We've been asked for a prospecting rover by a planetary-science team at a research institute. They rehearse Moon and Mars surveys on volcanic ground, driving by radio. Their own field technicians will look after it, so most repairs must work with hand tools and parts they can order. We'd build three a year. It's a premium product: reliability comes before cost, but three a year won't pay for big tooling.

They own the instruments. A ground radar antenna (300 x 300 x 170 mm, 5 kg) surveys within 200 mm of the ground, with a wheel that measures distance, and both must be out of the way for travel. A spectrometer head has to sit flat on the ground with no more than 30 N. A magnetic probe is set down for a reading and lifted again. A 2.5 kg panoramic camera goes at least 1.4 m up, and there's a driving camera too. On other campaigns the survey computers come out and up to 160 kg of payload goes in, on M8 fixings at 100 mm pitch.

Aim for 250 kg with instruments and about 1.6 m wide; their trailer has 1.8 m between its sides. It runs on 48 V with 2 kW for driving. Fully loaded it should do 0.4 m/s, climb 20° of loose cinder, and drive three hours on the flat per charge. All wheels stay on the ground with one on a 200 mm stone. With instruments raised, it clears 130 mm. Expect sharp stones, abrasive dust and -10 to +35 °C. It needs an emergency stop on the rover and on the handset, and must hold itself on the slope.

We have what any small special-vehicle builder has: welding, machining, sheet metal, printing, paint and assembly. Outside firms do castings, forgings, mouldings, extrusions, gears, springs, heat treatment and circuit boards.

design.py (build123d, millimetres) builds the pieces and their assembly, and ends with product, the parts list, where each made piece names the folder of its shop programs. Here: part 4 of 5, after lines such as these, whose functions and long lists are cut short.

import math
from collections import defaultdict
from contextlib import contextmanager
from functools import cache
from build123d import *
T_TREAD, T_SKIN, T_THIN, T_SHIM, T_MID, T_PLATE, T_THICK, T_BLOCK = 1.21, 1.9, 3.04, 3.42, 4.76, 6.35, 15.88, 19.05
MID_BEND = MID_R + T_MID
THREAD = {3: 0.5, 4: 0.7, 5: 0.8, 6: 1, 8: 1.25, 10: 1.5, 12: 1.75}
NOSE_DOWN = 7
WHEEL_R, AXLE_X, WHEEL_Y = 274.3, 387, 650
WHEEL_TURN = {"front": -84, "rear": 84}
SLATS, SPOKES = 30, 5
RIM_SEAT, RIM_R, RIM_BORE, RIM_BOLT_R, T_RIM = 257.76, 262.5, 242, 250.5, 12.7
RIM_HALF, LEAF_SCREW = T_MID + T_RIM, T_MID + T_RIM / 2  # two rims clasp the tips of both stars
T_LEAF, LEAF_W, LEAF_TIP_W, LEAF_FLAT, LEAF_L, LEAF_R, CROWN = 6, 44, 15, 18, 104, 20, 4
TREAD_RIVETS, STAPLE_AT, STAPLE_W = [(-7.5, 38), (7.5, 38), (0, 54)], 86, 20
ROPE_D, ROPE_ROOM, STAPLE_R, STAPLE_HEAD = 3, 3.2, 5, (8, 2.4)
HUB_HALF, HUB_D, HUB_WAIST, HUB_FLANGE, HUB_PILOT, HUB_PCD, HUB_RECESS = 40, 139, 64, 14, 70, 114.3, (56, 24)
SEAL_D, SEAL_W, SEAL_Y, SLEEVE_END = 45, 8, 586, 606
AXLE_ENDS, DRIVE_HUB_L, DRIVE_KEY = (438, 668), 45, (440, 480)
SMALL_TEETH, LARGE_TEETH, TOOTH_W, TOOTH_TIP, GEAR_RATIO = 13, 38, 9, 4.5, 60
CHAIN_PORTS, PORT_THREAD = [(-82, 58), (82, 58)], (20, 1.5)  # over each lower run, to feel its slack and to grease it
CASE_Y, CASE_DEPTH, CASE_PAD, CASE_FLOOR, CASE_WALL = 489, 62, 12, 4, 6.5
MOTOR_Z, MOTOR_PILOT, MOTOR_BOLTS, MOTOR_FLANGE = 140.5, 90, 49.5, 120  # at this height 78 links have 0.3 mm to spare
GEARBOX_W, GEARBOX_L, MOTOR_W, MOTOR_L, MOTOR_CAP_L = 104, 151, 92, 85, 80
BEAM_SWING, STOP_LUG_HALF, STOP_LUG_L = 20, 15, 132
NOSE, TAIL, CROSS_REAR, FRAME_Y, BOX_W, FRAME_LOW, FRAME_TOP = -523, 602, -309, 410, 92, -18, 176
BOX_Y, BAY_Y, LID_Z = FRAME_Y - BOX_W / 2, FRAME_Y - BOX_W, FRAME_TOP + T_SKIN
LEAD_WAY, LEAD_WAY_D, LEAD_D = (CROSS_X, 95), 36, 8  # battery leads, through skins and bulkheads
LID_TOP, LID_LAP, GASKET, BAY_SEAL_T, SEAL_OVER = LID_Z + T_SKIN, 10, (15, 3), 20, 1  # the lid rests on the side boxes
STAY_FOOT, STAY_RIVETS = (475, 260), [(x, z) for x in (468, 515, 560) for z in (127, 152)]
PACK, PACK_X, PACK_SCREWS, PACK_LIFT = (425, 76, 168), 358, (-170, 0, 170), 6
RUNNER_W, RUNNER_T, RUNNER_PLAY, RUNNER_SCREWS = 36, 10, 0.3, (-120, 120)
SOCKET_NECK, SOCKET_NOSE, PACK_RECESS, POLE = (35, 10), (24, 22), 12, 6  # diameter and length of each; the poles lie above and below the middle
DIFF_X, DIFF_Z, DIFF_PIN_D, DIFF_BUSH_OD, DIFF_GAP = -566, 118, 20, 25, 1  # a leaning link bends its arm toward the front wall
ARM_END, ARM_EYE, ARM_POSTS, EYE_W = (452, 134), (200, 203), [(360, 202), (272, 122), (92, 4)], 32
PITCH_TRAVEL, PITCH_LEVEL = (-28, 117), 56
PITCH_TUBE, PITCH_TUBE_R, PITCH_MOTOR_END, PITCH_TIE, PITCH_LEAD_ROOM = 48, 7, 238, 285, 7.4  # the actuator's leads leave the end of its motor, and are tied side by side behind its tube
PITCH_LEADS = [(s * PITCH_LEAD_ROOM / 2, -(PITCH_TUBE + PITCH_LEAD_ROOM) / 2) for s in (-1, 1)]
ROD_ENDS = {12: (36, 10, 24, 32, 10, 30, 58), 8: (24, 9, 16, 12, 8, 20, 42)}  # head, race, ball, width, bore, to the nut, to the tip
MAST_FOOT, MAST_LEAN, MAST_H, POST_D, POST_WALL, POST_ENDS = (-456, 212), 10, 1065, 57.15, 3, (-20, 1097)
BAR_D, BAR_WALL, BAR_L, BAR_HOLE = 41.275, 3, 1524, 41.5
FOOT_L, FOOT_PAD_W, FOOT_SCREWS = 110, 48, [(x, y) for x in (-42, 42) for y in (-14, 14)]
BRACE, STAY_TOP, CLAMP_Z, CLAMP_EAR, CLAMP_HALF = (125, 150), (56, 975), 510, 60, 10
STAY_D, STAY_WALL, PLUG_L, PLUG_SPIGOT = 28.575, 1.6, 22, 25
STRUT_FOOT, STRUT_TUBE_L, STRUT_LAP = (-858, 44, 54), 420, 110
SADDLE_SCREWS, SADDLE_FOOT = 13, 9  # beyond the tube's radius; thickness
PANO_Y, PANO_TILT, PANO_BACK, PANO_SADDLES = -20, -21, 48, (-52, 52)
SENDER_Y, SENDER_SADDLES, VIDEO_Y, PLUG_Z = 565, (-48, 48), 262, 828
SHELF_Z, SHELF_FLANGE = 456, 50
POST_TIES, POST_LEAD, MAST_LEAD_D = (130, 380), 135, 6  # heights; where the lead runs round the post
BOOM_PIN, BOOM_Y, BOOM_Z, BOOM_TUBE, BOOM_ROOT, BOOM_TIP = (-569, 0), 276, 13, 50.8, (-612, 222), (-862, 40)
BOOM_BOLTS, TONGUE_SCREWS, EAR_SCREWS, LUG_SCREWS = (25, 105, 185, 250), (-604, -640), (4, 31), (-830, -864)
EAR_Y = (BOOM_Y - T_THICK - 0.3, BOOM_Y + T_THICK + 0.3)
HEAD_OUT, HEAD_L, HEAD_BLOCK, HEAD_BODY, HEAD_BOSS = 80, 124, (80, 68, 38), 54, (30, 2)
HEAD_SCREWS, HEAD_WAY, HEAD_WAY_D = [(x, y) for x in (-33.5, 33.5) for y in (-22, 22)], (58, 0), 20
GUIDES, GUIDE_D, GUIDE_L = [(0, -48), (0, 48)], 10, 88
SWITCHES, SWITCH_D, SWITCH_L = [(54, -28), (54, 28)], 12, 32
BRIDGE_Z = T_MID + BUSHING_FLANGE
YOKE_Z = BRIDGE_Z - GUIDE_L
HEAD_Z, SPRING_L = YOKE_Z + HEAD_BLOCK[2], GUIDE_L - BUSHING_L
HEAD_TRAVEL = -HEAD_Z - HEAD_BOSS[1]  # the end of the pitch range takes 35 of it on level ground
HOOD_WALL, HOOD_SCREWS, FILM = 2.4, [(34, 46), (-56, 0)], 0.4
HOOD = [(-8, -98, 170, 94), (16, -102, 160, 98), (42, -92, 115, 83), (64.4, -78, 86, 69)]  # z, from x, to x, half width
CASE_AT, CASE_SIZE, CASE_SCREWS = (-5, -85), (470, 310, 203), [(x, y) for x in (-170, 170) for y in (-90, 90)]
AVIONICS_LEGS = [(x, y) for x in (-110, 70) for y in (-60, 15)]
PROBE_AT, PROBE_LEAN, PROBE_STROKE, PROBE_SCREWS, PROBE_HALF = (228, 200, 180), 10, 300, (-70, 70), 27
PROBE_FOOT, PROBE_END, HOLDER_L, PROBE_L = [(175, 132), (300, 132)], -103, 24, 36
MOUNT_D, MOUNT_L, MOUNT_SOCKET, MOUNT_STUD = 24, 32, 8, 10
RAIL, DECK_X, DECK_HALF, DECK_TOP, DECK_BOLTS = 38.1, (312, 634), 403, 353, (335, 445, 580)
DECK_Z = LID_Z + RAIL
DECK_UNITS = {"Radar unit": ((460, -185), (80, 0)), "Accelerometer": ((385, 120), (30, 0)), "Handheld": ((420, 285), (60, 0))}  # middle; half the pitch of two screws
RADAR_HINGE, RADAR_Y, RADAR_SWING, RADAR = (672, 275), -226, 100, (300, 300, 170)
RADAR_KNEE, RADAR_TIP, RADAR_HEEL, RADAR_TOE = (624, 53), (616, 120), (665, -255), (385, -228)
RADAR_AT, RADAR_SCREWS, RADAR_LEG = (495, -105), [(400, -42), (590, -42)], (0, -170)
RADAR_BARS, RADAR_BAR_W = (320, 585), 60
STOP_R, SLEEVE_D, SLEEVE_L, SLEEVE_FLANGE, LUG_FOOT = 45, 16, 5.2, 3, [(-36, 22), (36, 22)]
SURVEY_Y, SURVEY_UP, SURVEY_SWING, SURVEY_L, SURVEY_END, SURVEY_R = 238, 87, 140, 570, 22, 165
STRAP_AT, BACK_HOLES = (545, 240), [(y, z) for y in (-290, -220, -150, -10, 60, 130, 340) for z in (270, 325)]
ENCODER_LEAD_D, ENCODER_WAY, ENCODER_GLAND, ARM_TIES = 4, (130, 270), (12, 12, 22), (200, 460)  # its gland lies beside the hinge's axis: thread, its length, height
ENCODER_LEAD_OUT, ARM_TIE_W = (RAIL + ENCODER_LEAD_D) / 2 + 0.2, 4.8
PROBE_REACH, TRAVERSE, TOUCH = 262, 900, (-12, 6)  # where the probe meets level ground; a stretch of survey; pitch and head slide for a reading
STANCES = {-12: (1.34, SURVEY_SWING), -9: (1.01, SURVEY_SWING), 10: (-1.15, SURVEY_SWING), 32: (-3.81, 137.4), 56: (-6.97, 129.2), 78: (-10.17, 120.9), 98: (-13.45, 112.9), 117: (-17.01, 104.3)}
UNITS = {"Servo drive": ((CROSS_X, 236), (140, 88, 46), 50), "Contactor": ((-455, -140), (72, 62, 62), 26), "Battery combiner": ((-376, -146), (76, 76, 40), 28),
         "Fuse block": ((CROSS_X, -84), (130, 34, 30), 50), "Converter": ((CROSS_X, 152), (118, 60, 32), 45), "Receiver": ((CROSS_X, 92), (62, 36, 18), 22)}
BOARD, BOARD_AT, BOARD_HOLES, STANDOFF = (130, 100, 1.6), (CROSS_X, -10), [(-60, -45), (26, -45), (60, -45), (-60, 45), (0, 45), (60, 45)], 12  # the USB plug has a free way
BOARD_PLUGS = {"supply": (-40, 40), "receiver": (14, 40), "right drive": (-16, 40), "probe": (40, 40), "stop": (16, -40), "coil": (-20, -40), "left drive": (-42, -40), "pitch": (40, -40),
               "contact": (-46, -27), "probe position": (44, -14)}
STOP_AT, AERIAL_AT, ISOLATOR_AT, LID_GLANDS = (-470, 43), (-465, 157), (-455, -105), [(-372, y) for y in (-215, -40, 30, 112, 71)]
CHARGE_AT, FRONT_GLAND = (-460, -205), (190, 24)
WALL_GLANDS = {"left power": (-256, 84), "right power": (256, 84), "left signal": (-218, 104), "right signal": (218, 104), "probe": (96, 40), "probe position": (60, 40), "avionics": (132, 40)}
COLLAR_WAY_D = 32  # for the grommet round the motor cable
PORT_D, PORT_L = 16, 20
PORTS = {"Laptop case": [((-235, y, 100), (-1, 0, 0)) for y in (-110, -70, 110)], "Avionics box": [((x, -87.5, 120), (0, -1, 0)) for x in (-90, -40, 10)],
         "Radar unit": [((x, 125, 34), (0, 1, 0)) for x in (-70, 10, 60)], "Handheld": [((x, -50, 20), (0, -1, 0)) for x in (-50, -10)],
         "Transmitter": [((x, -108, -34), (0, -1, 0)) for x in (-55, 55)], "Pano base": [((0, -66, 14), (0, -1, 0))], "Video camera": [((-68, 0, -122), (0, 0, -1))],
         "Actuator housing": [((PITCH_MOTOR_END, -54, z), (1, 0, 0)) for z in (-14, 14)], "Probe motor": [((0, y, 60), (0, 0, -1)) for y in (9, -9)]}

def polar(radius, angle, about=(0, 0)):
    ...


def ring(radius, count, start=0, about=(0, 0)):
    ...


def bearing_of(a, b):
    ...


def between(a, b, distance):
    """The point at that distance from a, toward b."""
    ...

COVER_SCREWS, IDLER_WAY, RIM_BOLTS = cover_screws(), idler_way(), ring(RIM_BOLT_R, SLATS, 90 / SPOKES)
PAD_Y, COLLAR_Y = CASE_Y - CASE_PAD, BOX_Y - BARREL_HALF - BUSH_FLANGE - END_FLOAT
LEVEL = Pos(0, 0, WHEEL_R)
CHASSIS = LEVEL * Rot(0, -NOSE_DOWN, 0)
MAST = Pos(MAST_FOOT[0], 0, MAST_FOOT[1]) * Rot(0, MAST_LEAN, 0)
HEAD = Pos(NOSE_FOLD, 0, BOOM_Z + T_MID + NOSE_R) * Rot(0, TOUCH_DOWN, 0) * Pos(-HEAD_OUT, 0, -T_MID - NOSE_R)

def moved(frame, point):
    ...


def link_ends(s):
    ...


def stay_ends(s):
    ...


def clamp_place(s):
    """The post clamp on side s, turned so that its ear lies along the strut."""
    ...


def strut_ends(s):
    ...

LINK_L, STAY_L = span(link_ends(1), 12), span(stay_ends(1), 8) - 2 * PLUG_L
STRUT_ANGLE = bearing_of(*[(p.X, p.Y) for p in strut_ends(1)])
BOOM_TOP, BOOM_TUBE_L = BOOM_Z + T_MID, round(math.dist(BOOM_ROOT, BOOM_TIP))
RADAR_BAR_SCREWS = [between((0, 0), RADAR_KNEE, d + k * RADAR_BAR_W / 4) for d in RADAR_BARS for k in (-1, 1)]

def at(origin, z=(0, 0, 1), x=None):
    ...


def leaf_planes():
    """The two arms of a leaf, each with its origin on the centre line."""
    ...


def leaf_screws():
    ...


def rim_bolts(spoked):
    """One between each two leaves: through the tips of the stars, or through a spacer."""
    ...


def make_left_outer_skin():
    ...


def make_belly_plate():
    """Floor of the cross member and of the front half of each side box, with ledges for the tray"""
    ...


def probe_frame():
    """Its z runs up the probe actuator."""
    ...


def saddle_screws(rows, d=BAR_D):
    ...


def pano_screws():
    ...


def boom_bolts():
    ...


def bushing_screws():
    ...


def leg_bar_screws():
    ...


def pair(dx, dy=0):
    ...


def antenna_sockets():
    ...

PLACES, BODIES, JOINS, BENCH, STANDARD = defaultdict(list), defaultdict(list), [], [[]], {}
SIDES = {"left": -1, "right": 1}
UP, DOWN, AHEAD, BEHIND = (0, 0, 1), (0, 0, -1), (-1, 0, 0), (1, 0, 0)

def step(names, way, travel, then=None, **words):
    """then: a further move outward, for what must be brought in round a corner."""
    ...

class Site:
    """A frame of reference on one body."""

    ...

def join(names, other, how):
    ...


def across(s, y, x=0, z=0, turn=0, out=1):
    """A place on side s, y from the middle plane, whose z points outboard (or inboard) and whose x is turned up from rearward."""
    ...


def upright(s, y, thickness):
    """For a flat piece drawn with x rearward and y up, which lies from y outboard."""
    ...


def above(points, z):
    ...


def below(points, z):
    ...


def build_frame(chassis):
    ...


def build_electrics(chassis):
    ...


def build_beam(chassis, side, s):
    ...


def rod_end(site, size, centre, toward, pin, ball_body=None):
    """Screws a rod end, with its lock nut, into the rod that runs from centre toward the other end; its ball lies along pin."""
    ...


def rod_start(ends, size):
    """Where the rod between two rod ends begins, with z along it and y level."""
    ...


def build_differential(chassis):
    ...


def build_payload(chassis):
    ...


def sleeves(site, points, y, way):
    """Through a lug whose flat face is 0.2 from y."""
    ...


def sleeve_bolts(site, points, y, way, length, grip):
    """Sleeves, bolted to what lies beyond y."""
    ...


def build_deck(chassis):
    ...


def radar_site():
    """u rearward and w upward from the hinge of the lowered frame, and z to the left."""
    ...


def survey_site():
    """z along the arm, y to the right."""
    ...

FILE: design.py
def build_radar(chassis):
    radar, half = radar_site(), RADAR[1] / 2
    lean = bearing_of((0, 0), RADAR_KNEE)
    with radar.aside("radar frame", (0, -1, 0), 120):
        radar.put("Radar antenna", Pos(*RADAR_AT))
        radar.put("Radar bar", *[Pos(*polar(d, lean)) * Rot(0, 0, lean) for d in RADAR_BARS], Pos(RADAR_LEG[0], RADAR_LEG[1] + 30) * Rot(0, 0, 90), way=(0, 1, 0), travel=20)
        for k in (1, -1):
            face = lambda points, z: [at((u, w, k * z), (0, 0, k)) for u, w in points]
            radar.put("Radar cheek", Pos(0, 0, k * (half + T_PLATE / 2) - T_PLATE / 2), way=(0, 0, k), travel=20)
            radar.button_screws(6, 16, face(RADAR_SCREWS, half + T_PLATE))
            radar.button_screws(5, 20, face(leg_bar_screws(), half + T_PLATE))
            radar.put("Radar side", Pos(0, 0, k * (half + T_PLATE + T_BLOCK / 2) - T_BLOCK / 2), way=(0, 0, k), travel=20)
            radar.button_screws(5, 40, face(RADAR_BAR_SCREWS, half + T_PLATE + T_BLOCK))
    radar = Site(radar.body, CHASSIS)
    for way in (1, -1):
        sleeve_bolts(radar, [RADAR_HINGE, polar(STOP_R, RADAR_SWING / 2, RADAR_HINGE)], RADAR_Y - way * half, way, 50, T_PLATE + T_BLOCK)
    arm = survey_site()
    hub = arm.on(at((0, RAIL / 2, SURVEY_L), (0, 1, 0)))
    with arm.aside("survey arm", (1, 0, 0), 90):
        shaft, = arm.put("Survey arm")
        arm.crush_sleeves("Arm sleeve", RAIL, (0, STOP_R), -SURVEY_END)
        arm.crush_sleeves("Arm sleeve", RAIL, [SURVEY_L], SURVEY_L + SURVEY_END)
        wheel = hub.on(Location(), "survey wheel")
        step([hub.add("Survey hub"), wheel.add("Survey wheel"), wheel.add("Survey tyre")], hub.way(UP), 30)
        hub.button_screws(10, 50, below([(0, 0)], -RAIL))
        for z in ARM_TIES:
            join([shaft], arm.put("Arm tie", Pos(0, 0, z), in_place="tied")[0], "tie")
    arm, points = Site(arm.body, CHASSIS), [RADAR_HINGE, polar(STOP_R, SURVEY_UP, RADAR_HINGE)]
    sleeves(arm, points, SURVEY_Y + RAIL / 2, 1)
    sleeve_bolts(arm, points, SURVEY_Y - RAIL / 2, -1, 70, RAIL + SLEEVE_L + SLEEVE_FLANGE)


def saddles(site, rows, held, base, then=None):
    """Saddles over the crossbar, which runs along y at BAR_D / 2 above the site, screwed down to base."""
    names = site.put("Bar saddle", *[at((0, y + T_THICK / 2, BAR_D / 2), (0, -1, 0), (1, 0, 0)) for y in rows], way=UP)
    site.cap_screws(5, 16, above(saddle_screws(rows), 1 + SADDLE_FOOT), then)
    join(names + [base], held, "clamp")


def bar_site(chassis, y, tilt):
    """On the crossbar's underside, turned about it by tilt."""
    return chassis.on(Pos(moved(MAST, (0, y, MAST_H))) * Rot(0, tilt, 0) * Pos(0, 0, -BAR_D / 2))


def shelf_site(chassis):
    """On the shelf's underside, with x forward."""
    lean, zone = math.radians(MAST_LEAN), MID_BEND
    x = MAST_FOOT[0] + (SHELF_Z + zone - MAST_FOOT[1]) * math.tan(lean) - (POST_D / 2 + zone) / math.cos(lean)
    return chassis.on(Pos(x, BOX_Y, SHELF_Z) * Rot(0, 0, 180))

def build_mast(chassis):
    mast = chassis.on(MAST)
    for s in (-1, 1):
        foot = chassis.on(Pos(MAST_FOOT[0], s * BOX_Y, LID_Z))
        foot.put("Foot pad", travel=20)
        foot.put("Mast foot", Pos(0, 0, T_THIN), travel=20)
        foot.button_screws(6, 16, above(FOOT_SCREWS, 2 * T_THIN))
    with mast.aside("mast", UP, 60):
        bar, = mast.put("Crossbar", at((0, 0, MAST_H), (0, 1, 0)))
        posts = {s: mast.put("Post", Pos(0, s * BOX_Y, 0), way=(0, s, 0), travel=440)[0] for s in (-1, 1)}
        for s, post in posts.items():  # TIG fillets
            brace, = mast.put("Corner brace", at((-s * T_MID / 2, s * (BOX_Y - POST_D / 2), MAST_H - BAR_D / 2), (s, 0, 0), (0, -s, 0)), way=(0, -s, -1), travel=20)
            lug, = mast.put("Stay lug", at((POST_D / 2, s * BOX_Y + T_PLATE / 2, STAY_TOP[1]), (0, -1, 0), (1, 0, 0)), way=BEHIND, travel=20)
            join([bar, brace, lug], post, "weld")
            join([brace], bar, "weld")
        for s, post in posts.items():
            join(chassis.put("Post clamp", clamp_place(s) * Pos(0, 0, -T_THICK / 2), way=tuple(mast.way(DOWN).rotate(Axis.Y, NOSE_DOWN)), travel=540), post, "clamp")
            join(mast.put("Post cap", Pos(0, s * BOX_Y, POST_ENDS[1]), travel=15), post, "press")
            join(mast.put("Bar cap", at((0, s * BAR_L / 2, MAST_H), (0, s, 0)), travel=15), bar, "press")
    for side, s in SIDES.items():
        grip = POST_D + 0.4 + 2 * T_THIN
        chassis.bolts(10, 80, grip, [across(s, BOX_Y + grip / 2, *MAST_FOOT)])
        ends, width = stay_ends(s), ROD_ENDS[8][3]
        with chassis.aside(f"{side} stay", (0.6, 0, 0.8), 80):
            stay = chassis.on(rod_start(ends, 8) * Pos(0, 0, PLUG_L))
            shell, = stay.put("Stay tube")
            join(stay.put("Tube plug", Location(), way=DOWN, travel=30) + stay.put("Tube plug", at((0, 0, STAY_L), DOWN), way=UP, travel=30), shell, "glue")
            rod_end(chassis, 8, ends[0], ends[1], (0, 1, 0))
            rod_end(chassis, 8, ends[1], ends[0], (0, 1, 0))
        chassis.bolts(8, 30, T_MID + width, [across(s, FRAME_Y + T_MID, *STAY_FOOT)], nut_from=(60, 0, 200))
        mast.bolts(8, 30, T_PLATE + width, [across(s, BOX_Y + T_PLATE / 2 + width, *STAY_TOP)])
        hanger = mast.on(Pos(0, s * BOX_Y, PLUG_Z) * Rot(0, 0, s * 110))
        plug, = hanger.put("Mast plug", Pos(POST_D / 2 + 18, 0, 0), way=(1, 0, 0), travel=30)
        tie, = hanger.put("Cable tie", Pos(0, 0, -14), in_place="tied")
        join([plug, posts[s]], tie, "tie")
        for z in POST_TIES:
            join([posts[s]], mast.put("Lead tie", Pos(0, s * BOX_Y, z) * Rot(0, 0, s * POST_LEAD), in_place="tied")[0], "tie")
    pano = bar_site(chassis, PANO_Y, 180 + PANO_TILT)
    top = pano.on(Rot(0, 180, 0))
    with top.aside("panoramic camera", UP, 40):
        plate, = top.put("Camera plate")
        step([top.add(piece, Pos(PANO_BACK, 0, T_PLATE)) for piece in ("Pano base", "Pano window", "Pano cap")], top.way(UP), 30)
        top.button_screws(6, 16, below(pano_screws(), 0))
    saddles(pano, PANO_SADDLES, bar, plate, (0, 0, 100))
    sender = bar_site(chassis, SENDER_Y, 0)
    names = [sender.add("Transmitter"), sender.add("Transmitter radio")]
    step(names, sender.way(DOWN), 30)
    saddles(sender, SENDER_SADDLES, bar, names[0])
    video = bar_site(chassis, VIDEO_Y, 0)
    saddles(video, [0], bar, video.put("Video camera", way=AHEAD)[0])
    shelf = shelf_site(chassis)
    plate, = shelf.put("Shelf", way=(1, 0, 0), travel=30)
    face = shelf.on(Pos(0, 0, MID_BEND) * Rot(0, 90 - MAST_LEAN, 0) * Pos(18 - SHELF_FLANGE, 0, -MID_BEND) * at((0, 0, 0), DOWN, (0, 1, 0)))
    join(face.put("Post saddle", at((0, T_THICK / 2, POST_D / 2), (0, -1, 0), (1, 0, 0)), way=UP) + [plate], posts[1], "clamp")
    face.bolts(5, 25, 1 + SADDLE_FOOT + T_MID, below(saddle_screws([0], POST_D), -T_MID), nut_from=(0, 0, 90))


def build_head(nose):
    """The spectrometer slides on two rods, which springs hold down."""
    head = nose.on(Location(), "spectrometer")
    nose.put("Dust skirt", way=DOWN, travel=20)
    nose.put("Guide bushing", *above(GUIDES, T_MID), travel=30)
    nose.bolts(4, 20, BRIDGE_Z + FILM, above(bushing_screws(), BRIDGE_Z))
    nose.put("Contact switch", *above(SWITCHES, T_MID), travel=40)
    nose.put("Contact nut", *below(SWITCHES, -FILM), travel=35)
    with head.aside("spectrometer", DOWN, 170):
        head.put("Spectrometer", Pos(0, 0, HEAD_Z))
        head.put("Head yoke", Pos(0, 0, YOKE_Z - T_PLATE), way=DOWN, travel=100)
        head.cap_screws(4, 16, below(HEAD_SCREWS, YOKE_Z - T_PLATE))
        head.put("Guide rod", *above(GUIDES, YOKE_Z), travel=10)
        head.button_screws(5, 16, below(GUIDES, YOKE_Z - T_PLATE))
        head.put("Head spring", *above(GUIDES, YOKE_Z), travel=GUIDE_L + 5)
    head.put("Head bridge", Pos(0, 0, BRIDGE_Z), travel=10)
    head.button_screws(5, 12, above(GUIDES, BRIDGE_Z + T_THIN))


def build_boom(chassis):
    top, nose = BOOM_TOP, chassis.on(HEAD)
    with chassis.aside("boom", AHEAD, 60):
        plate, = chassis.put("Boom plate", Pos(0, 0, BOOM_Z))
        chassis.clinch_nuts(6, plate, below([(x, 0) for x in LUG_SCREWS], BOOM_Z))
        nose.clinch_nuts(6, plate, below(HOOD_SCREWS, 0))
        join(nose.put("Head grommet", Pos(*HEAD_WAY, T_MID), travel=10), plate, "press")
        for s in (-1, 1):
            along = Vector(BOOM_TIP[0] - BOOM_ROOT[0], s * (BOOM_TIP[1] - BOOM_ROOT[1]), 0)
            root = chassis.on(at((BOOM_ROOT[0], s * BOOM_ROOT[1], BOOM_Z - BOOM_TUBE / 2), along, Vector(UP).cross(along)))
            root.put("Boom tube", way=(0, -1, 0), travel=20)
            root.crush_sleeves("Boom sleeve", BOOM_TUBE, BOOM_BOLTS, 0)
            chassis.put("Boom tongue", upright(s, BOOM_Y - T_THICK / 2, T_THICK), way=DOWN, travel=20)
        chassis.bolts(6, 65, BOOM_TUBE + T_MID, above(boom_bolts(), top))
        chassis.button_screws(6, 16, above([(x, s * BOOM_Y) for x in TONGUE_SCREWS for s in (1, -1)], top))
        chassis.put("Strut lug", Pos(0, 0, top), travel=20)
        chassis.button_screws(6, 12, above([(x, 0) for x in LUG_SCREWS], top + T_THIN))
        build_head(nose)
    for side, s in SIDES.items():
        pin = chassis.on(across(s, EAR_Y[1] + T_THICK / 2, *BOOM_PIN, 0 if s < 0 else 180), f"{side} lock pin")
        shank, = pin.put("Lock pin", travel=70)
        join(pin.put("Lock bail", way=(0, -1, 0), travel=40), shank, "clamp")
        ends, width = strut_ends(s), ROD_ENDS[8][3]
        clamp, low_pin = chassis.on(clamp_place(s)), Vector(*polar(1, s * (STRUT_ANGLE - 90)))
        high_pin = Site("", clamp_place(s)).way((0, s, 0))
        with chassis.aside(f"{side} strut", (low_pin + high_pin).normalized(), 30):
            strut = chassis.on(rod_start(ends, 8) * Pos(0, 0, PLUG_L))
            shell, = strut.put("Strut tube")
            join(strut.put("Tube plug", way=DOWN, travel=30), shell, "glue")
            strut.put("Strut guide", Pos(0, 0, STRUT_TUBE_L))
            strut.put("Strut rod", Pos(0, 0, STRUT_TUBE_L - STRUT_LAP), travel=STRUT_LAP + 20)
            strut.bolts(5, 35, STAY_D, [at((0, s * STAY_D / 2, STRUT_TUBE_L - 20), (0, s, 0))])
            rod_end(chassis, 8, ends[0], ends[1], low_pin)
            rod_end(chassis, 8, ends[1], ends[0], high_pin)
        chassis.bolts(8, 30, width + T_THIN, [at(ends[0] - low_pin * (width / 2 + T_THIN), -low_pin)])
        clamp.bolts(8, 45, width + 2 * CLAMP_HALF, [at((CLAMP_EAR, s * (CLAMP_HALF + width), 0), (0, s, 0))], screw_from=(80, 0, 0))
    nose.put("Dust hood", way=(-0.3, 0, 1), travel=90)
    nose.cap_screws(6, 70, nose.wide_washers(6, above(HOOD_SCREWS, HOOD[-1][0])))


def slat_place(k):
    return Rot(0, 0, 360 * k / SLATS) * at((RIM_SEAT, 0, 0), (1, 0, 0), (0, 1, 0))


def wheel_site(side, end):
    return Site(f"{side} {end} wheel", LEVEL * across(SIDES[side], WHEEL_Y, AXLE_X if end == "rear" else -AXLE_X, 0, WHEEL_TURN[end]))


def tread_seats():
    return [arm * Pos(0, 0, T_LEAF) for arm in leaf_planes()]


def build_wheel(side, end):
    wheel = wheel_site(side, end)
    faces = (wheel.on(Rot(180, 0, 0)), wheel)
    with wheel.aside(wheel.body, UP, 230):
        wheel.put("Wheel hub")
        for face in faces:
            face.put("Star", Pos(0, 0, HUB_HALF), travel=50)
            face.cap_screws(12, 20, above(ring(HUB_PCD / 2, SPOKES), HUB_HALF + T_MID))
        faces[0].put("Rim", Pos(0, 0, T_MID))
        wheel.put("Rim spacer", *above(rim_bolts(False), -T_MID), travel=15)
        wheel.put("Rim", Pos(0, 0, T_MID))
        for face in faces:
            face.cap_screws(5, 35, above(RIM_BOLTS[::2], RIM_HALF))
        for k in range(SLATS):
            slat = wheel.on(slat_place(k))
            leaf, = slat.put("Spring leaf", travel=30)
            slat.countersunk_screws(6, 20, leaf_screws())  # class 10.9
            for seat in tread_seats():
                plate, = slat.put("Tread plate", seat, travel=20)
                slat.rivets(T_LEAF + T_TREAD, [seat * Pos(*p, T_TREAD) for p in TREAD_RIVETS], plate, leaf)
                clip = slat.on(seat).put("Rope staple", Pos(0, STAPLE_AT), way=DOWN, travel=28, then=slat.on(seat).way((0, 90, 0)))
                join(clip, plate, "stake")
                join(clip, leaf, "stake")
    wheel.shaft_end(Pos(0, 0, WHEEL_Y - SLEEVE_END - HUB_RECESS[1]), 40)


def build():
    chassis, BODIES["left beam"] = Site("chassis", CHASSIS), []
    build_frame(chassis)
    build_electrics(chassis)
    for side, s in SIDES.items():
        build_beam(chassis, side, s)
    build_differential(chassis)
    build_payload(chassis)
    build_deck(chassis)
    build_radar(chassis)
    build_mast(chassis)
    build_boom(chassis)
    for side in SIDES:
        for end in WHEEL_TURN:
            build_wheel(side, end)


def copies(piece, shape=None):
    shape = shape or STANDARD[piece][1]()
    return [place * shape for place in PLACES[piece]]


# Materials and finishes

AL, AL_BENT, AL_HARD = "aluminium 6061-T6", "aluminium 5052-H32", "aluminium 7075-T6"
STAINLESS, SPRING, SHAFT, BRONZE, ACETAL, LAMINATE = "stainless steel 304", "stainless spring steel 301", "alloy steel 42CrMo4", "phosphor bronze", "acetal (POM)", "phenolic laminate"
MADE = {
    (AL_HARD, "aluminium"): ["Right outer skin", "Left outer skin", "Right inner skin", "Left inner skin", "Front wall", "Rear wall", "Top plate", "Belly plate", "Tail floor", "Lid", "Pivot doubler",
                             "Stay bracket", "Arm cheek", "Case cover", "Link rod", "Boom plate"],
    (AL_HARD, "dark grey aluminium"): ["Stop collar"],
    (AL_HARD, "#1f6f9c aluminium"): ["Wheel hub"],
    (AL, "#1f6f9c aluminium"): ["Star", "Rim", "Rim spacer"],
    (AL, "aluminium"): ["Right chain case", "Left chain case", "Bearing carrier", "Pivot barrel", "Pin seat", "Arm post", "Payload tray", "Post", "Crossbar", "Corner brace", "Stay lug", "Tube plug", "Strut guide",
                        "Strut rod", "Post clamp", "Bar saddle", "Post saddle", "Camera plate", "Boom tube", "Boom tongue", "Boom ear", "Avionics leg", "Deck rail", "Survey arm",
                        "Boom sleeve", "Rail sleeve", "Arm sleeve", "Idler spindle", "Stop block", "Foot pad", "Head yoke"],
    (AL, "#d9a23c aluminium"): ["Stay tube", "Strut tube"],
    (AL_BENT, "aluminium"): ["Bulkhead", "Nose cap", "Battery door", "Mast foot", "Shelf", "Strut lug", "Probe bracket", "Deck", "Radar lug"],
    (AL_BENT, "#e6d27a aluminium"): ["Left survey lug", "Right survey lug"],
    (SPRING, "#74787f stainless steel"): ["Tread plate"],
    (STAINLESS, "stainless steel"): ["Seal sleeve", "Axle spacer", "End washer", "Thrust washer", "Eye spacer", "Horn spacer", "Slot cover", "Head bridge", "Head spring", "Rope staple"],
    ("spring steel", "#45484d steel"): ["Spring leaf"],
    (SHAFT, "zinc steel"): ["Axle", "Trunnion", "Differential pin"],
    ("steel C45", "blackened steel"): ["Axle sprocket", "Drive sprocket"],
    (BRONZE, "bronze"): ["Pivot bush", "Arm bush", "Hinge sleeve"],
    (ACETAL, "white plastic"): ["Idler", "Pack runner", "Probe holder"],
    (LAMINATE, "white paint"): ["Radar side"],
    (LAMINATE, "grey paint"): ["Radar cheek", "Radar bar"],
    ("PETG", "#e4ecf8 plastic"): ["Dust hood"],
    ("LDPE", "#e4ecf8 plastic"): ["Dust skirt"],
    ("foam", "black rubber"): ["Lid gasket", "Bay seal"],
    ("FR4", "green"): ["Control board"],
}


def thread(place, d, length, male=False, pitch=None):
    return {"male": male, "d": d, "pitch": pitch or THREAD[d], "from": list(place.position), "to": list(moved(place, (0, 0, -length)))}


def sockets(places, d, depth):
    return [thread(place, d, depth) for place in places]


def bought(name, finish, grams, threads=(), material="aluminium"):
    return {"bought": name, "finish": finish, "material": material, "grams": grams, **({"threads": list(threads)} if threads else {})}


def bought_pieces():
    gearmotor = "planetary gearbox 60:1 with brushless servo motor 48 V 1 kW, spring-applied brake and encoder"
    actuator, slide = "linear actuator 48 V 4500 N, 150 mm, self-locking, with controller and limit switches", "linear actuator 12 V 200 N, 300 mm, self-locking, with potentiometer and limit switches"
    ball_bearing, wheel, pano = "ball bearing 6207-2RS C4 35x72x17", "survey wheel 330 mm with encoder hub", "panoramic video camera 5 V USB"
    link_end, stay_end, steel = "high-angle rod end M12, bore 10", "rod end M8", "stainless steel"
    shank = lambda size: [thread(at((ROD_ENDS[size][6], 0, 0), (1, 0, 0)), size, ROD_ENDS[size][6] - ROD_ENDS[size][5] + 2, True)]
    unit = lambda name, label, finish, grams: bought(label, finish, grams, sockets(below(pair(UNITS[name][2]), 0), 4, 6 if UNITS[name][1][2] > 25 else 5))
    on_deck = lambda name, label, finish, grams: bought(label, finish, grams, sockets(below(pair(*DECK_UNITS[name][1]), 0), 4, 10), "ABS")
    neck = lambda d, length: [thread(Location(), d, length, True, 1.5)]
    nut = lambda name, d: bought(name, "black plastic", 4, [thread(Pos(0, 0, 5), d, 5, False, 1.5)], "PA6")
    grommet = lambda hole, grams: bought(f"grommet for a hole of {hole}", "black rubber", grams, material="rubber EPDM")
    return {
        "Gearbox": bought(gearmotor, "#c2a23c aluminium", 4200), "Motor stator": bought(gearmotor, "aluminium", 2400), "Motor rotor": bought(gearmotor, "steel", 900, material="steel"),
        "Gearbox output": bought(gearmotor, "steel", 3600, sockets(below([(0, 0)], AXLE_ENDS[0] - CASE_Y), 10, 22), "steel"),
        "Motor brake": bought(gearmotor, "blackened steel", 700, material="steel"), "Motor encoder": bought(gearmotor, "black plastic", 80), "Motor cover": bought(gearmotor, "aluminium", 380),
        "Chain": bought("roller chain ISO 606 10B-1, 78 links", "blackened steel", 1150, material="steel"),
        "Bearing outer ring": bought(ball_bearing, "steel", 200, material="steel"), "Bearing inner ring": bought(ball_bearing, "steel", 90, material="steel"),
        "Lip seal": bought("radial shaft seal 45x72x8 NBR", "black rubber", 25, material="rubber NBR"),
        "Buffer": bought("polyurethane block buffer 56x22x14, 95 Shore A", "black rubber", 20, material="TPU"),
        "Pivot seal": bought("axial dust seal 88 NBR, low section", "black rubber", 3, material="rubber NBR"),
        "Grease nipple": bought("grease nipple DIN 71412 A M6", "zinc steel", 3, [thread(Location(), 6, 5.5, True)], "steel"),
        "Chain plug": bought("screw plug DIN 908 M20x1.5 with sealing ring", "aluminium", 12, neck(PORT_THREAD[0], 9)),
        "Guide rod": bought("precision shaft 10 g6 x 88, hardened and ground, tapped M5 at both ends", steel, 48, sockets([at((0, 0, 0), DOWN), Pos(0, 0, GUIDE_L)], 5, 12), steel),
        "Guide bushing": bought("flanged linear ball bushing LMH10UU, sealed", "steel", 52, material="steel"),
        "Contact switch": bought("inductive proximity switch M12x1, 4 mm, 12 V, PNP", "chrome", 25, [thread(Location(), SWITCH_D, SWITCH_L, True, 1)], "brass"),
        "Contact nut": bought("lock nut M12x1", "chrome", 4, [thread(Pos(0, 0, 5), SWITCH_D, 5, False, 1)], "brass"),
        "Actuator housing": bought(actuator, "#55575a paint", 3300), "Actuator tube": bought(actuator, "aluminium", 700), "Actuator rod": bought(actuator, steel, 900, material=steel),
        "Link end": bought(link_end, steel, 95, shank(12), steel), "Link ball": bought(link_end, steel, 45, material=steel),
        "Stay end": bought(stay_end, steel, 28, shank(8), steel), "Stay ball": bought(stay_end, steel, 10, material=steel),
        "Battery pack": bought("lithium-ion battery pack 48 V 26 Ah, 60 A, with its own fuse, protection board and thermistor", "#24406e plastic", 10500,
                               sockets(below([(x, 0) for x in PACK_SCREWS], RUNNER_T - PACK_LIFT), 6, 10)),
        "Pack socket": bought("blind-mate battery socket 48 V 75 A, two shrouded poles, keyed", "black plastic", 60, neck(*SOCKET_NECK), "PA6"), "Socket nut": nut("lock nut M35x1.5", SOCKET_NECK[0]),
        "Servo drive": unit("Servo drive", "brushless servo drive 48 V 30 A, 60 A peak, with brake output", "black paint", 650),
        "Contactor": unit("Contactor", "contactor 48 V 150 A, coil 12 V 2 W, with precharge", "black plastic", 430),
        "Battery combiner": unit("Battery combiner", "battery combiner 58 V: a fuse 70 A and a MOSFET switch for each of two packs, main fuse 100 A, charge input with fuse 20 A", "black plastic", 320),
        "Charge socket": bought("charging socket 58 V 20 A, keyed, with cap, 22 mm", "black plastic", 45, neck(22, 14), "PA6"),
        "Fuse block": unit("Fuse block", "fuse block 58 V with negative bus: fuses 40, 40 and 15 A on one feed, 10 A on the other", "black plastic", 220),
        "Converter": unit("Converter", "DC converter 48 V to 12 V 20 A, with five fused outputs", "aluminium", 420),
        "Receiver": unit("Receiver", "radio receiver 2.4 GHz 5 V", "black plastic", 40),
        "Stop button": bought("emergency stop button 22 mm, normally closed", "red plastic", 70, neck(22, 14), "PA6"),
        "Isolator": bought("battery isolator switch 48 V 150 A", "black plastic", 190, neck(22, 14), "PA6"),
        "Aerial": bought("antenna 2.4 GHz with N bulkhead plug", "white plastic", 150, neck(16, 14), "ASA"),
        "Cable gland": bought("cable gland M20x1.5", "black plastic", 12, neck(20, 9), "PA6"),
        "Encoder gland": bought("cable gland M12x1.5, long thread, for 3 to 6.5 mm", "black plastic", 4, neck(*ENCODER_GLAND[:2]), "PA6"), "Encoder gland nut": nut("lock nut M12x1.5", ENCODER_GLAND[0]),
        "Gland nut": nut("lock nut M20x1.5", 20), "Switch nut": nut("lock nut M22x1.5", 22), "Aerial nut": nut("lock nut M16x1.5", 16),
        "Lead grommet": grommet(LEAD_WAY_D, 6), "Collar grommet": grommet(COLLAR_WAY_D, 9), "Head grommet": grommet(HEAD_WAY_D, 2),
        "Post cap": bought("tube end plug 57", "grey rubber", 16, material="rubber EPDM"), "Bar cap": bought("tube end plug 41", "grey rubber", 9, material="rubber EPDM"),
        "Laptop case": bought("camera controller: laptop 12 V in a rugged case", "#b79a7c plastic", 8500, sockets(below(CASE_SCREWS, 0), 8, 14), "PP"),
        "Avionics box": bought("spectrometer and positioning avionics 12 V 30 W", "#c98a2e aluminium", 6000, sockets(below(AVIONICS_LEGS, 0), 8, 16)),
        "Avionics lid": bought("spectrometer and positioning avionics 12 V 30 W", "#aebdd6 aluminium", 500),
        "Probe actuator": bought(slide, "#8f948f paint", 1100, sockets([at((0, -PROBE_HALF, z), (0, -1, 0)) for z in PROBE_SCREWS], 6, 10)),
        "Probe motor": bought(slide, "#2f3134 paint", 600), "Probe rod": bought(slide, steel, 260, [thread(Pos(0, 0, PROBE_END), 6, MOUNT_SOCKET - 1, True)], steel),
        "Probe": bought("magnetic susceptibility probe", "white plastic", 180, [thread(at((0, 0, 0), DOWN), 6, 12, True)], "ABS"),
        "Spring mount": bought("coil spring mount 24x32 M6, non-magnetic, 3 N/mm", steel, 25, [thread(Location(), 6, MOUNT_SOCKET), thread(Pos(0, 0, -MOUNT_L), 6, MOUNT_STUD, True)], steel),
        "Radar unit": on_deck("Radar unit", "radar control unit 12 V 18 W with sunshade", "#c9cbc8 plastic", 4100),
        "Sunshade": bought("radar control unit 12 V 18 W with sunshade", "#1668b8 plastic", 150, material="ABS"),
        "Accelerometer": on_deck("Accelerometer", "wireless three-axis accelerometer with its own cell", "black plastic", 180),
        "Handheld": on_deck("Handheld", "handheld positioning computer 12 V", "#d8d8d2 plastic", 800),
        "Radar antenna": bought("radar antenna 400 MHz", "#b01e24 plastic", 5000, sockets(antenna_sockets(), 6, 14), "ABS"),
        "Survey hub": bought(wheel, "#e0c040 paint", 350, sockets(below([(0, 0)], 0), 10, 18)), "Survey wheel": bought(wheel, "black plastic", 450, material="PA6"),
        "Survey tyre": bought(wheel, "#77736e rubber", 550, material="rubber"),
        "Spectrometer": bought("Moessbauer and X-ray fluorescence spectrometer head 12 V 4 W", "aluminium", 600, sockets(below(HEAD_SCREWS, -HEAD_BLOCK[2]), 4, 12)),
        "Pano base": bought(pano, "#6f7f8e paint", 1750, sockets(below([(x - PANO_BACK, y) for x, y in pano_screws()], 0), 6, 12)),
        "Pano window": bought(pano, "clear", 400, material="glass"), "Pano cap": bought(pano, "#8497a8 paint", 350),
        "Transmitter": bought("video transmitter 12 V 8 W in a case, with three antennas", "black plastic", 1400, sockets(above(saddle_screws(SENDER_SADDLES), 0), 5, 10), "PP"),
        "Transmitter radio": bought("video transmitter 12 V 8 W in a case, with three antennas", "white plastic", 600, material="ASA"),
        "Video camera": bought("driving camera 12 V 3 W on its foot", "#d5d7da paint", 480, sockets(above(saddle_screws([0]), 0), 5, 10)),
        "Mast plug": bought("keyed circular plug and socket, 12 poles", "aluminium", 130), "Cable tie": bought("cable tie 7 mm", "black plastic", 3, material="PA6"),
        "Lead tie": bought("cable tie 7 mm, short", "black plastic", 2, material="PA6"), "Arm tie": bought("cable tie 4.8 mm", "black plastic", 1, material="PA6"),
        "Actuator tie": bought("cable tie 4.8 mm, long", "black plastic", 2, material="PA6"),
        "Lock pin": bought("lock pin 3/8 inch x 58 with wire clip", steel, 40, material=steel), "Lock bail": bought("lock pin 3/8 inch x 58 with wire clip", steel, 9, material=steel),
    }


def pieces():
    table = {name: {"folder": name.lower().replace(" ", "_"), "material": material, "finish": finish} for (material, finish), names in MADE.items() for name in names}
    table |= {name: {"bought": label, "finish": "stainless steel"} for name, (label, _) in STANDARD.items()}
    table["Dust skirt"]["flexible"] = table["Rope staple"]["set"] = True
    table["Countersunk screw M6x20"]["finish"] = "zinc steel"
    return table | bought_pieces()


# Axes

def hinge(name, on, site, point=(0, 0, 0), axis=UP, **words):
    return {"name": name, "type": "hinge", "on": on, "moves": site.body, "at": site.point(*point), "axis": list(site.way(axis)), **words}


def mechanism():
    joints, loops, couples, drives, stops = [], [], [], [], []
    for n, (side, s) in enumerate(SIDES.items()):
        beam, arm, (top, foot) = Site(f"{side} beam", LEVEL), Site(f"{side} arm", CHASSIS), link_ends(s)
        if s < 0:
            swing = [-BEAM_SWING - NOSE_DOWN, BEAM_SWING - NOSE_DOWN]
            joints.append(hinge("left pivot", beam.body, Site("chassis", LEVEL), (0, -BOX_Y, 0), (0, -1, 0), range=swing, after={"pitch": PITCH_LEVEL}, holds_by="load"))
            stops += [{"joint": "left pivot", "at": angle, "between": ["Stop collar-1", f"Buffer-{k}"]} for angle, k in zip(swing, (1, 2))]
        else:
            joints.append(hinge("right pivot", "chassis", beam, (0, BOX_Y, 0), (0, 1, 0)))
        joints += [hinge(arm.body, "chassis", arm, (DIFF_X, 0, DIFF_Z), BEHIND),
                   {"name": f"{side} link", "type": "ball", "on": arm.body, "moves": f"{side} link", "at": arm.point(*top), "axis": list(arm.way(top - foot).normalized())}]
        joints.append(hinge(f"{side} lock pin", "chassis", Site(f"{side} lock pin", CHASSIS), (BOOM_PIN[0], s * BOOM_Y, BOOM_PIN[1]), (0, 1, 0), slack=True))
        loops.append({"between": [f"{side} link", beam.body], "type": "ball", "at": arm.point(*foot), "axis": [0, 1, 0]})
        for body, x, y, z in ((f"{side} front wheel", -AXLE_X, WHEEL_Y, 0), (f"{side} rear wheel", AXLE_X, WHEEL_Y, 0), (f"{side} drive", 0, CASE_Y, MOTOR_Z), (f"{side} rotor", 0, CASE_Y + GEARBOX_L, MOTOR_Z)):
            joints.append(hinge(body, beam.body, Site(body, LEVEL), (x, s * y, z), (0, -1, 0)))
        small, front, rear = f"Drive sprocket-{n + 1}", f"Axle sprocket-{2 * n + 1}", f"Axle sprocket-{2 * n + 2}"
        couples += [{"follows": f"{side} drive", "drive": f"{side} front wheel", "between": [small, front], "belt": f"Chain-{2 * n + 2}"},
                    {"follows": f"{side} rear wheel", "drive": f"{side} drive", "between": [rear, small], "belt": f"Chain-{2 * n + 1}"},
                    {"follows": f"{side} rotor", "drive": f"{side} drive", "ratio": GEAR_RATIO, "between": [f"Motor rotor-{n + 1}", f"Gearbox output-{n + 1}"], "unit": True}]
        drives.append({"joint": f"{side} front wheel", "by": [f"Motor stator-{n + 1}", f"Motor rotor-{n + 1}"], "rated": 330, "peak": 400, "speed": 103, "brake": True})
    eye, probe, radar, survey = Site("actuator", CHASSIS * Pos(DIFF_X, 0, DIFF_Z + ARM_EYE[1])), Site("probe", CHASSIS * probe_frame()), radar_site(), survey_site()
    joints += [hinge("actuator", "right arm", eye, (0, ARM_EYE[0], 0), BEHIND),
               {"name": "pitch", "type": "slide", "on": "actuator", "moves": "actuator rod", "at": eye.point(0, 0, 0), "axis": [0, -1, 0], "range": list(PITCH_TRAVEL)},
               {"name": "probe", "type": "slide", "on": "chassis", "moves": "probe", "at": probe.point(0, 0, 0), "axis": list(probe.way(DOWN)), "range": [0, PROBE_STROKE]},
               hinge("radar frame", "chassis", radar, axis=DOWN, range=[0, RADAR_SWING]),
               hinge("survey arm", "chassis", survey, axis=(0, 1, 0), range=[0, SURVEY_SWING]),
               hinge("survey wheel", "survey arm", Site("survey wheel", survey.frame), (0, RAIL / 2 + 42, SURVEY_L), (0, 1, 0))]
    loops.append({"between": ["actuator rod", "left arm"], "at": eye.point(0, -ARM_EYE[0], 0), "axis": list(eye.way(BEHIND))})
    drives += [{"joint": "pitch", "by": ["Actuator housing-1", "Actuator rod-1"], "rated": 4500, "peak": 4500, "speed": 12, "brake": True},
               {"joint": "probe", "by": ["Probe actuator-1", "Probe rod-1"], "rated": 200, "peak": 200, "speed": 20, "brake": True}]
    stops += [{"joint": "radar frame", "at": angle, "between": ["Hinge sleeve-2", "Radar lug-1"]} for angle in (0, RADAR_SWING)]
    stops += [{"joint": "survey arm", "at": angle, "between": ["Hinge sleeve-6", "Right survey lug-1"]} for angle in (0, SURVEY_SWING)]
    nose = Site("chassis", CHASSIS * HEAD)
    joints.append({"name": "head slide", "type": "slide", "on": "chassis", "moves": "spectrometer", "at": nose.point(0, 0, 0), "axis": list(nose.way(UP)), "range": [0, HEAD_TRAVEL]})
    stops += [{"joint": "head slide", "at": 0, "between": ["Head bridge-1", "Guide bushing-1"]}, {"joint": "head slide", "at": HEAD_TRAVEL, "between": ["Spectrometer-1", "Boom plate-1"]}]
    springs = [{"copy": f"Head spring-{n}", "from": ["spectrometer", nose.point(*p, YOKE_Z)], "to": ["chassis", nose.point(*p, YOKE_Z + SPRING_L)]} for n, p in enumerate(GUIDES, 1)]
    return {"joints": joints, "loops": loops, "couples": couples, "drives": drives, "stops": stops, "springs": springs}


def show():
    def pitching(strokes, trailing):
        return [{"move": {"pitch": stroke, "left pivot": STANCES[stroke][0], **({"survey arm": STANCES[stroke][1]} if trailing else {})}, "seconds": 0.22, "steady": True} for stroke in strokes]

    steps = [*pitching((10, 32, 56, 78, 98, 117), False), {"move": {"radar frame": RADAR_SWING, "survey arm": STANCES[117][1]}, "seconds": 0.8},
             {"move": {"roll": TRAVERSE, "survey wheel": -round(math.degrees(TRAVERSE / SURVEY_R))}, "seconds": 1.5}, *pitching((98, 78, PITCH_LEVEL), True),
             {"move": {"probe": PROBE_REACH}, "seconds": 0.7}, {"move": {"probe": 0}, "seconds": 0.5}, *pitching((32, 10, -9, TOUCH[0]), True)]
    steps[-1]["move"]["head slide"] = TOUCH[1]
    return steps


# Cables

def lead(d, colour, *stations):
    """A cable through stations (site, point), or (site, point, direction) where its direction matters."""
    points, through = [Vector(site.point(*point)) for site, point, *_ in stations], []
    for k, (site, _, *way) in enumerate(stations):
        before, here, after = points[max(k - 1, 0)], points[k], points[min(k + 1, len(points) - 1)]
        heading = site.way(way[0]) if way else sum(((b - a).normalized() for a, b in ((before, here), (here, after)) if a != b), Vector())
        through.append([site.body, list(here), [round(v, 4) for v in heading.normalized()]])
    return {"d": d, "finish": colour, "through": through}


def site_of(piece, n=1):
    return Site(next(body for body, names in BODIES.items() if f"{piece}-{n}" in names), PLACES[piece][n - 1])


def reverse(stations):
    return [(site, point, *[-Vector(w) for w in way]) for site, point, *way in reversed(stations)]


def out_of(piece, k=0):
    foot, way = PORTS[piece][k]
    return [(site_of(piece), Vector(foot) + Vector(way) * PORT_L, way)]


def into(piece, k=0):
    return reverse(out_of(piece, k))


def terminal(piece, x, y=0, n=1):
    """Up from a terminal of a unit in the cross member."""
    return [(site_of(piece, n), (x, y, UNITS[piece][1][2]), UP)]


def board_plug(k):
    return [(site_of("Control board"), (*BOARD_PLUGS[k], BOARD[2]), UP), (site_of("Control board"), (*BOARD_PLUGS[k], 22), UP)]


def under_lid(piece, x, depth=48):
    return [(site_of(piece), (x, 0, -depth), DOWN)]


def through_gland(point, way):
    """From inside the cross member, outward."""
    return [(Site("chassis", CHASSIS), Vector(point) + Vector(way) * z, way) for z in (-12, 30)]

def harness():
    chassis, mast = Site("chassis", CHASSIS), Site("chassis", CHASSIS * MAST)
    red, black, grey, blue = "red plastic", "black rubber", "#b9bcc0 plastic", "#1d86c8 plastic"
    via = lambda *points: [(chassis, *(p if isinstance(p[0], tuple) else (p,))) for p in points]
    link = lambda d, colour, a, points, b: lead(d, colour, *a, *via(*points), *reverse(b))
    cables, wall, lid = [], lambda name: through_gland((CROSS_REAR, *WALL_GLANDS[name]), BEHIND), lambda k: through_gland((*LID_GLANDS[k], LID_TOP), UP)
    for n, (side, s) in enumerate(SIDES.items(), 1):
        beam = Site(f"{side} beam", LEVEL)
        for colour, z in ((red, LEAD_WAY[1] + POLE), (black, LEAD_WAY[1] - POLE)):
            way_in = via(((PACK_X - PACK[0] / 2 + PACK_RECESS, s * BOX_Y, z), AHEAD), ((LEAD_WAY[0] + 44, s * BOX_Y, z), AHEAD), *[((LEAD_WAY[0], s * y, z), (0, -s, 0)) for y in (BAY_Y + 2, BAY_Y - BAY_SEAL_T - 4)])
            if colour == red:
                cables.append(lead(LEAD_D, red, *way_in, *via(((-392, -146 + s * 60, 92), (0, -s, 0))), *reverse(terminal("Battery combiner", 14 - 5 * s))))
            else:
                cables.append(lead(LEAD_D, black, *way_in, *via(((-378, -84 + s * 55, 70), (0, -s, 0))), *reverse(terminal("Fuse block", 35 + 6 * s))))
        cables += [link(9, black, terminal("Fuse block", 12 + 6 * s), [((-414, -84 + s * 60, 86), (0, s, 0)), ((-452, s * 190, 80), (0, s, 0))], terminal("Servo drive", -40, 0, 3 - n)),
                   link(4, grey, board_plug(f"{side} drive"), [(-440, s * 130 - 10, 58 if s > 0 else 66), (-436, s * 205, 62)], terminal("Servo drive", -16, 0, 3 - n))]
        for d, name, x, y, z, socket in ((12.5, "power", 36, 14, -4, -10), (7, "signal", 46, -14, 8, 12)):
            cables.append(lead(d, black, *terminal("Servo drive", x, s * y, 3 - n), *wall(f"{side} {name}"), *via((-244, s * 254, 92 + 2 * z), (-200, s * 262, 58 + 2 * z), (-120, s * 256, 26 + 1.5 * z), ((-42, s * 252, z), BEHIND)),
                               *[(beam, (0, s * y, z), (0, s, 0)) for y in (COLLAR_Y - 12, CASE_Y + 14, 630)], (beam, (socket, s * (CASE_Y + GEARBOX_L + 40), MOTOR_Z - 58), UP)))
    # The pitch actuator's leads arch freely from the lid to the tie on its tube, and turn back under the tube to its motor
    actuator = site_of("Actuator housing")
    to_actuator = lambda k, arch, *turn_back: [(actuator, arch), (actuator, (PITCH_TIE, *PITCH_LEADS[k]), (1, 0, 0)), *[(actuator, p) for p in turn_back], *into("Actuator housing", k)]
    # Each lead to the lid lies in a bight with 250 mm to spare, so that the lid can be lifted and stood on its edge
    bight = lambda x0, x1, y, way, z: [((x0, y, z), (0, way, 0)), (((x0 + x1) / 2, y + way * abs(x1 - x0) / 2, z), (x1 - x0, 0, 0)), ((x1, y, z), (0, -way, 0))]
    cables += [link(8, red, terminal("Battery combiner", -14), [((-392, -186, 70), (0, -1, 0)), *bight(-390, -450, -245, -1, 70), ((-450, -145, 90), (0, 1, 0))], under_lid("Isolator", 5)),
               link(8, red, under_lid("Isolator", -5), [((-462, -70, 98), (0, 1, 0)), *bight(-446, -498, 60, 1, 66), ((-496, -60, 70), (0, -1, 0)), ((-470, -108, 78), (0.4, -1, 0))], terminal("Contactor", 0)),
               link(8, black, terminal("Battery combiner", -22, 10), [((-400, -95, 118), (0, 1, 0)), *bight(-436, -488, -50, 1, 136), ((-490, -130, 108), (0, -1, -0.3)), ((-474, -176, 98), (0.4, -1, 0))], under_lid("Charge socket", 0)),
               link(5, black, terminal("Battery combiner", 0, 10), [((-378, -112, 46), (0, 1, 0))], terminal("Fuse block", 22)),
               link(8, red, terminal("Contactor", -18), [((-466, -110, 76), (0, 1, 0))], terminal("Fuse block", -41)), link(5, red, terminal("Contactor", 8, 8), [((-446, -108, 66), (0, 1, 0))], terminal("Fuse block", -30)),
               link(6, black, terminal("Fuse block", -6), [((-420, -45, 56), (0, 1, 0)), (-395, 110, 62)], terminal("Converter", 32)),
               link(5, black, terminal("Converter", -32), [(-450, 120, 48)], board_plug("supply")),
               link(4, black, board_plug("coil"), [(-440, -90, 70)], terminal("Contactor", 18, -6)), link(4, black, board_plug("stop"), [(-415, -10, 50), *bight(-440, -474, 170, 1, 104), ((-472, 70, 108), (0, -1, 0))], under_lid("Stop button", 0)),
               link(4, grey, board_plug("receiver"), [(-405, 62, 40)], terminal("Receiver", 12)), link(4, black, terminal("Receiver", -14), [(-436, 130, 100), *bight(-446, -480, 250, 1, 138), ((-470, 184, 142), (0, -1, 0))], under_lid("Aerial", 0, 14)),
               lead(6, grey, *board_plug("pitch"), *via((-364, -70, 110), *bight(-364, -340, -150, -1, 130), ((-344, -60, 140), (0, 1, 0)), (-372, 6, 146)), *lid(2), *via((-396, 44, 290)),
                    *to_actuator(0, (190, 12, -58), (308, -14, -28), (314, -37, -22), (298, -54, -14))),
               lead(7, black, *terminal("Fuse block", -18), *via(((-432, -40, 70), (0, 1, 0)), (-400, 60, 118), *bight(-404, -360, 190, 1, 140), ((-368, 100, 138), (0, -1, 0))), *lid(4), *via((-400, 76, 296)),
                    *to_actuator(1, (184, 22, -60), (314, -8, -30), (326, -30, -23), (322, -49, -7), (302, -57, 11))),
               lead(6, black, *board_plug("probe"), *via((-352, 80, 46)), *wall("probe"), *via((-60, 100, 30), (100, 120, 40), (165, 204, 130)), *into("Probe motor", 0)),
               lead(6, grey, *board_plug("probe position"), *via((-360, 20, 34), (-344, 54, 40)), *wall("probe position"), *via((-255, 82, 30), (-60, 88, 20), (105, 106, 30), (165, 186, 130)), *into("Probe motor", 1)),
               lead(6, black, *terminal("Converter", 8), *via((-385, 140, 52)), *wall("avionics"), *via((-248, 108, 90), (-235, 92, 225)), *into("Avionics box", 0)),
               lead(6, black, *terminal("Converter", -4), *via((-405, 100, 72), (-384, -100, 116), *bight(-396, -356, -262, -1, 124), ((-366, -236, 138), (0, 1, 0.4))), *lid(0), *via((-345, -210, 250), (-296, -200, 200), (-290, -196, 120)), *into("Laptop case", 0)),
               lead(6, black, *terminal("Converter", -14), *via((-420, 110, 60), (-404, -4, 84), (-408, -70, 138), *bight(-412, -374, -170, -1, 152), ((-372, -66, 144), (0, 1, 0))), *lid(1), *via((-340, -20, 250), ((-210, 20, 196), BEHIND), ((215, 10, 196), BEHIND), (320, 0, 250)), *into("Radar unit", 0)),
               lead(5, grey, *out_of("Avionics box", 1), *via((-200, 66, 250), (-292, 35, 190), (-288, 26, 110)), *into("Laptop case", 2))]
    # On the deck and behind it
    probe, radar, survey = site_of("Probe"), radar_site(), survey_site()
    coil = [(*polar(84, -60 + 90 * k, (532, 130)), DECK_Z + 10 + 1.8 * k) for k in range(9)]
    spiral = [(*polar(16, 90 * k, (282, 258)), 270 - 4 * k) for k in range(25)]  # the probe's lead is coiled, and pulls out by the stroke
    cables += [lead(4, black, *out_of("Handheld", 0), *via((335, 200, 255), (304, 226, 274), *spiral), (probe, (0, 36, 70), DOWN), (probe, (0, 24, 8)), (probe, (0, 21, -11), DOWN)),
               lead(4, black, *out_of("Handheld", 1), *via((412, 180, 232), (440, 150, 225), (440, 40, 225)), (site_of("Radar unit"), (-30, 125, 34), (0, -1, 0))),
               lead(7, blue, *out_of("Radar unit", 1), *via((490, 8, 236), *coil, (600, 10, 300), (625, -90, 400)), (radar, (330, 110, -50)), (radar, (RADAR_AT[0] - 50, 95, 0)), (site_of("Radar antenna"), (0, RADAR[2] / 2 + 36, 0), (0, -1, 0))),
               # The encoder's lead leaves the deck beside the arm's hinge, and lies in a free bight from its gland to the first tie
               lead(ENCODER_LEAD_D, black, *out_of("Radar unit", 2), *via((540, 70, 264)), *[(site_of("Encoder gland"), (0, 0, z), UP) for z in (-ENCODER_GLAND[1] - 4, ENCODER_GLAND[2] + 2)],
                    *via(((706, 140, 286), (1, 0.4, 0.8))), *[(survey, (0, -ENCODER_LEAD_OUT, z), UP) for z in ARM_TIES], (survey, (-18, -25, 515)),
                    (survey, (-52, 6, 552), (0, 1, 0.7)), (survey, (-26, RAIL / 2 + 10, SURVEY_L), BEHIND)),
               lead(10, "#2f9c78 plastic", (mast, (POST_D / 2, -BOX_Y, 916)), (radar, (*between((0, 0), RADAR_KNEE, RADAR_BARS[1]), 40))),
               lead(10, "#b3202a plastic", (survey, (-RAIL / 2, 0, 270)), *via((590, 240, 470), ((*STRAP_AT, DECK_Z), DOWN)))]
    # Up the mast
    hang = lambda n, z, way: (site_of("Mast plug", n), (0, 0, z), way)
    tied = lambda s, z: (mast, (*polar((POST_D + MAST_LEAD_D) / 2 + 0.5, s * POST_LEAD, (0, s * BOX_Y)), z), UP)
    up_post = lambda s: [tied(s, z) for z in POST_TIES] + [(mast, (-30, s * (BOX_Y + 30), z), UP) for z in (440, 560)]
    nose, head, (way_x, _) = chassis.on(HEAD), site_of("Spectrometer"), HEAD_WAY
    foot, top = strut_ends(1)
    beside_strut = [foot + (top - foot) * f + Vector(-17, 0, 11) for f in (0.9, 0.5, 0.1)]
    loops = [(mast, (-46 - 1.6 * k, *polar(40, -90 - 90 * k, (BOX_Y - 12, MAST_H - 52)))) for k in range(9)]
    cables += [lead(6, grey, *out_of("Laptop case", 1), *via((-290, -165, 130), (-300, -230, 235), (-400, -300, 300), (-480, -345, 300)), *up_post(-1), hang(1, -45, UP)),
               lead(6, grey, hang(1, 48, UP), (mast, (-36, 6 - BOX_Y, MAST_H - 60)), (mast, (-30, -270, MAST_H + 8)), *into("Pano base")),
               lead(6, black, *terminal("Converter", -22), *via((-420, 190, 112), *bight(-424, -384, 250, 1, 156), ((-378, 140, 146), (0, -1, 0))), *lid(3), *via((-385, 145, 250), (-440, 280, 262), (-482, 345, 300)), *up_post(1), hang(2, -45, UP)),
               lead(6, black, hang(2, 48, UP), *into("Transmitter", 1)),
               lead(5, grey, *out_of("Transmitter", 0), *loops, (mast, (-64, BOX_Y - 40, MAST_H - 150)), *into("Video camera")),
               lead(6, black, *out_of("Avionics box", 2), *via((-130, 85, 310), (-200, 150, 350), (-370, 290, 420), (-385, 305, 660), (-425, 290, 715)), *[(chassis, p) for p in beside_strut],
                    *via((-856, 22, 82)), (nose, (way_x + 24, 6, 40)), (nose, (way_x, 3, 10), DOWN), (nose, (way_x, 3, -10), DOWN), (head, (HEAD_BLOCK[0] / 2, 3, -HEAD_BLOCK[2] / 2), AHEAD))]
    (x, near), (_, far), tail = *SWITCHES, T_MID - SWITCH_L
    cables.append(lead(4, grey, (nose, (x, far, tail), DOWN), (nose, (way_x + 9, 1, -58), (0, -1, 0)), (nose, (x, near + 3, tail), UP)))  # puts both switches in series
    cables.append(lead(6, grey, (nose, (x, near - 2.5, tail), DOWN), (nose, (way_x - 2, -41, -62), DOWN), (nose, (way_x, -22, -81), (0, 1, 0)), *[(nose, (way_x, -3.5, z), UP) for z in (-62, 10)], (nose, (way_x + 24, -4, 28)),
                       *via((-800, 4, 34), (-680, 110, 28), (-600, 184, 26)), *reverse(through_gland((NOSE, *FRONT_GLAND), AHEAD)), *via((-492, 160, 30), (-490, 20, 44)), *reverse(board_plug("contact"))))
    # A rope on each side of a wheel links its leaves
    for wheel, seat in [(wheel_site(side, end), seat) for side in SIDES for end in WHEEL_TURN for seat in tread_seats()]:
        eyes = [moved(slat_place(k) * seat, (0, STAPLE_AT, -T_LEAF - ROPE_ROOM / 2)) for k in range(SLATS + 1)]
        cables.append(lead(ROPE_D, "stainless steel", *[(wheel, eye, (-eye.Y, eye.X, 0)) for eye in eyes]))
    return cables


if __name__ == "__main__":
    build()
    assembly = Compound(children=[
        *copies("Belly plate", make_belly_plate()),  # Belly plate
        *copies("Left outer skin", make_left_outer_skin()),  # Left outer skin
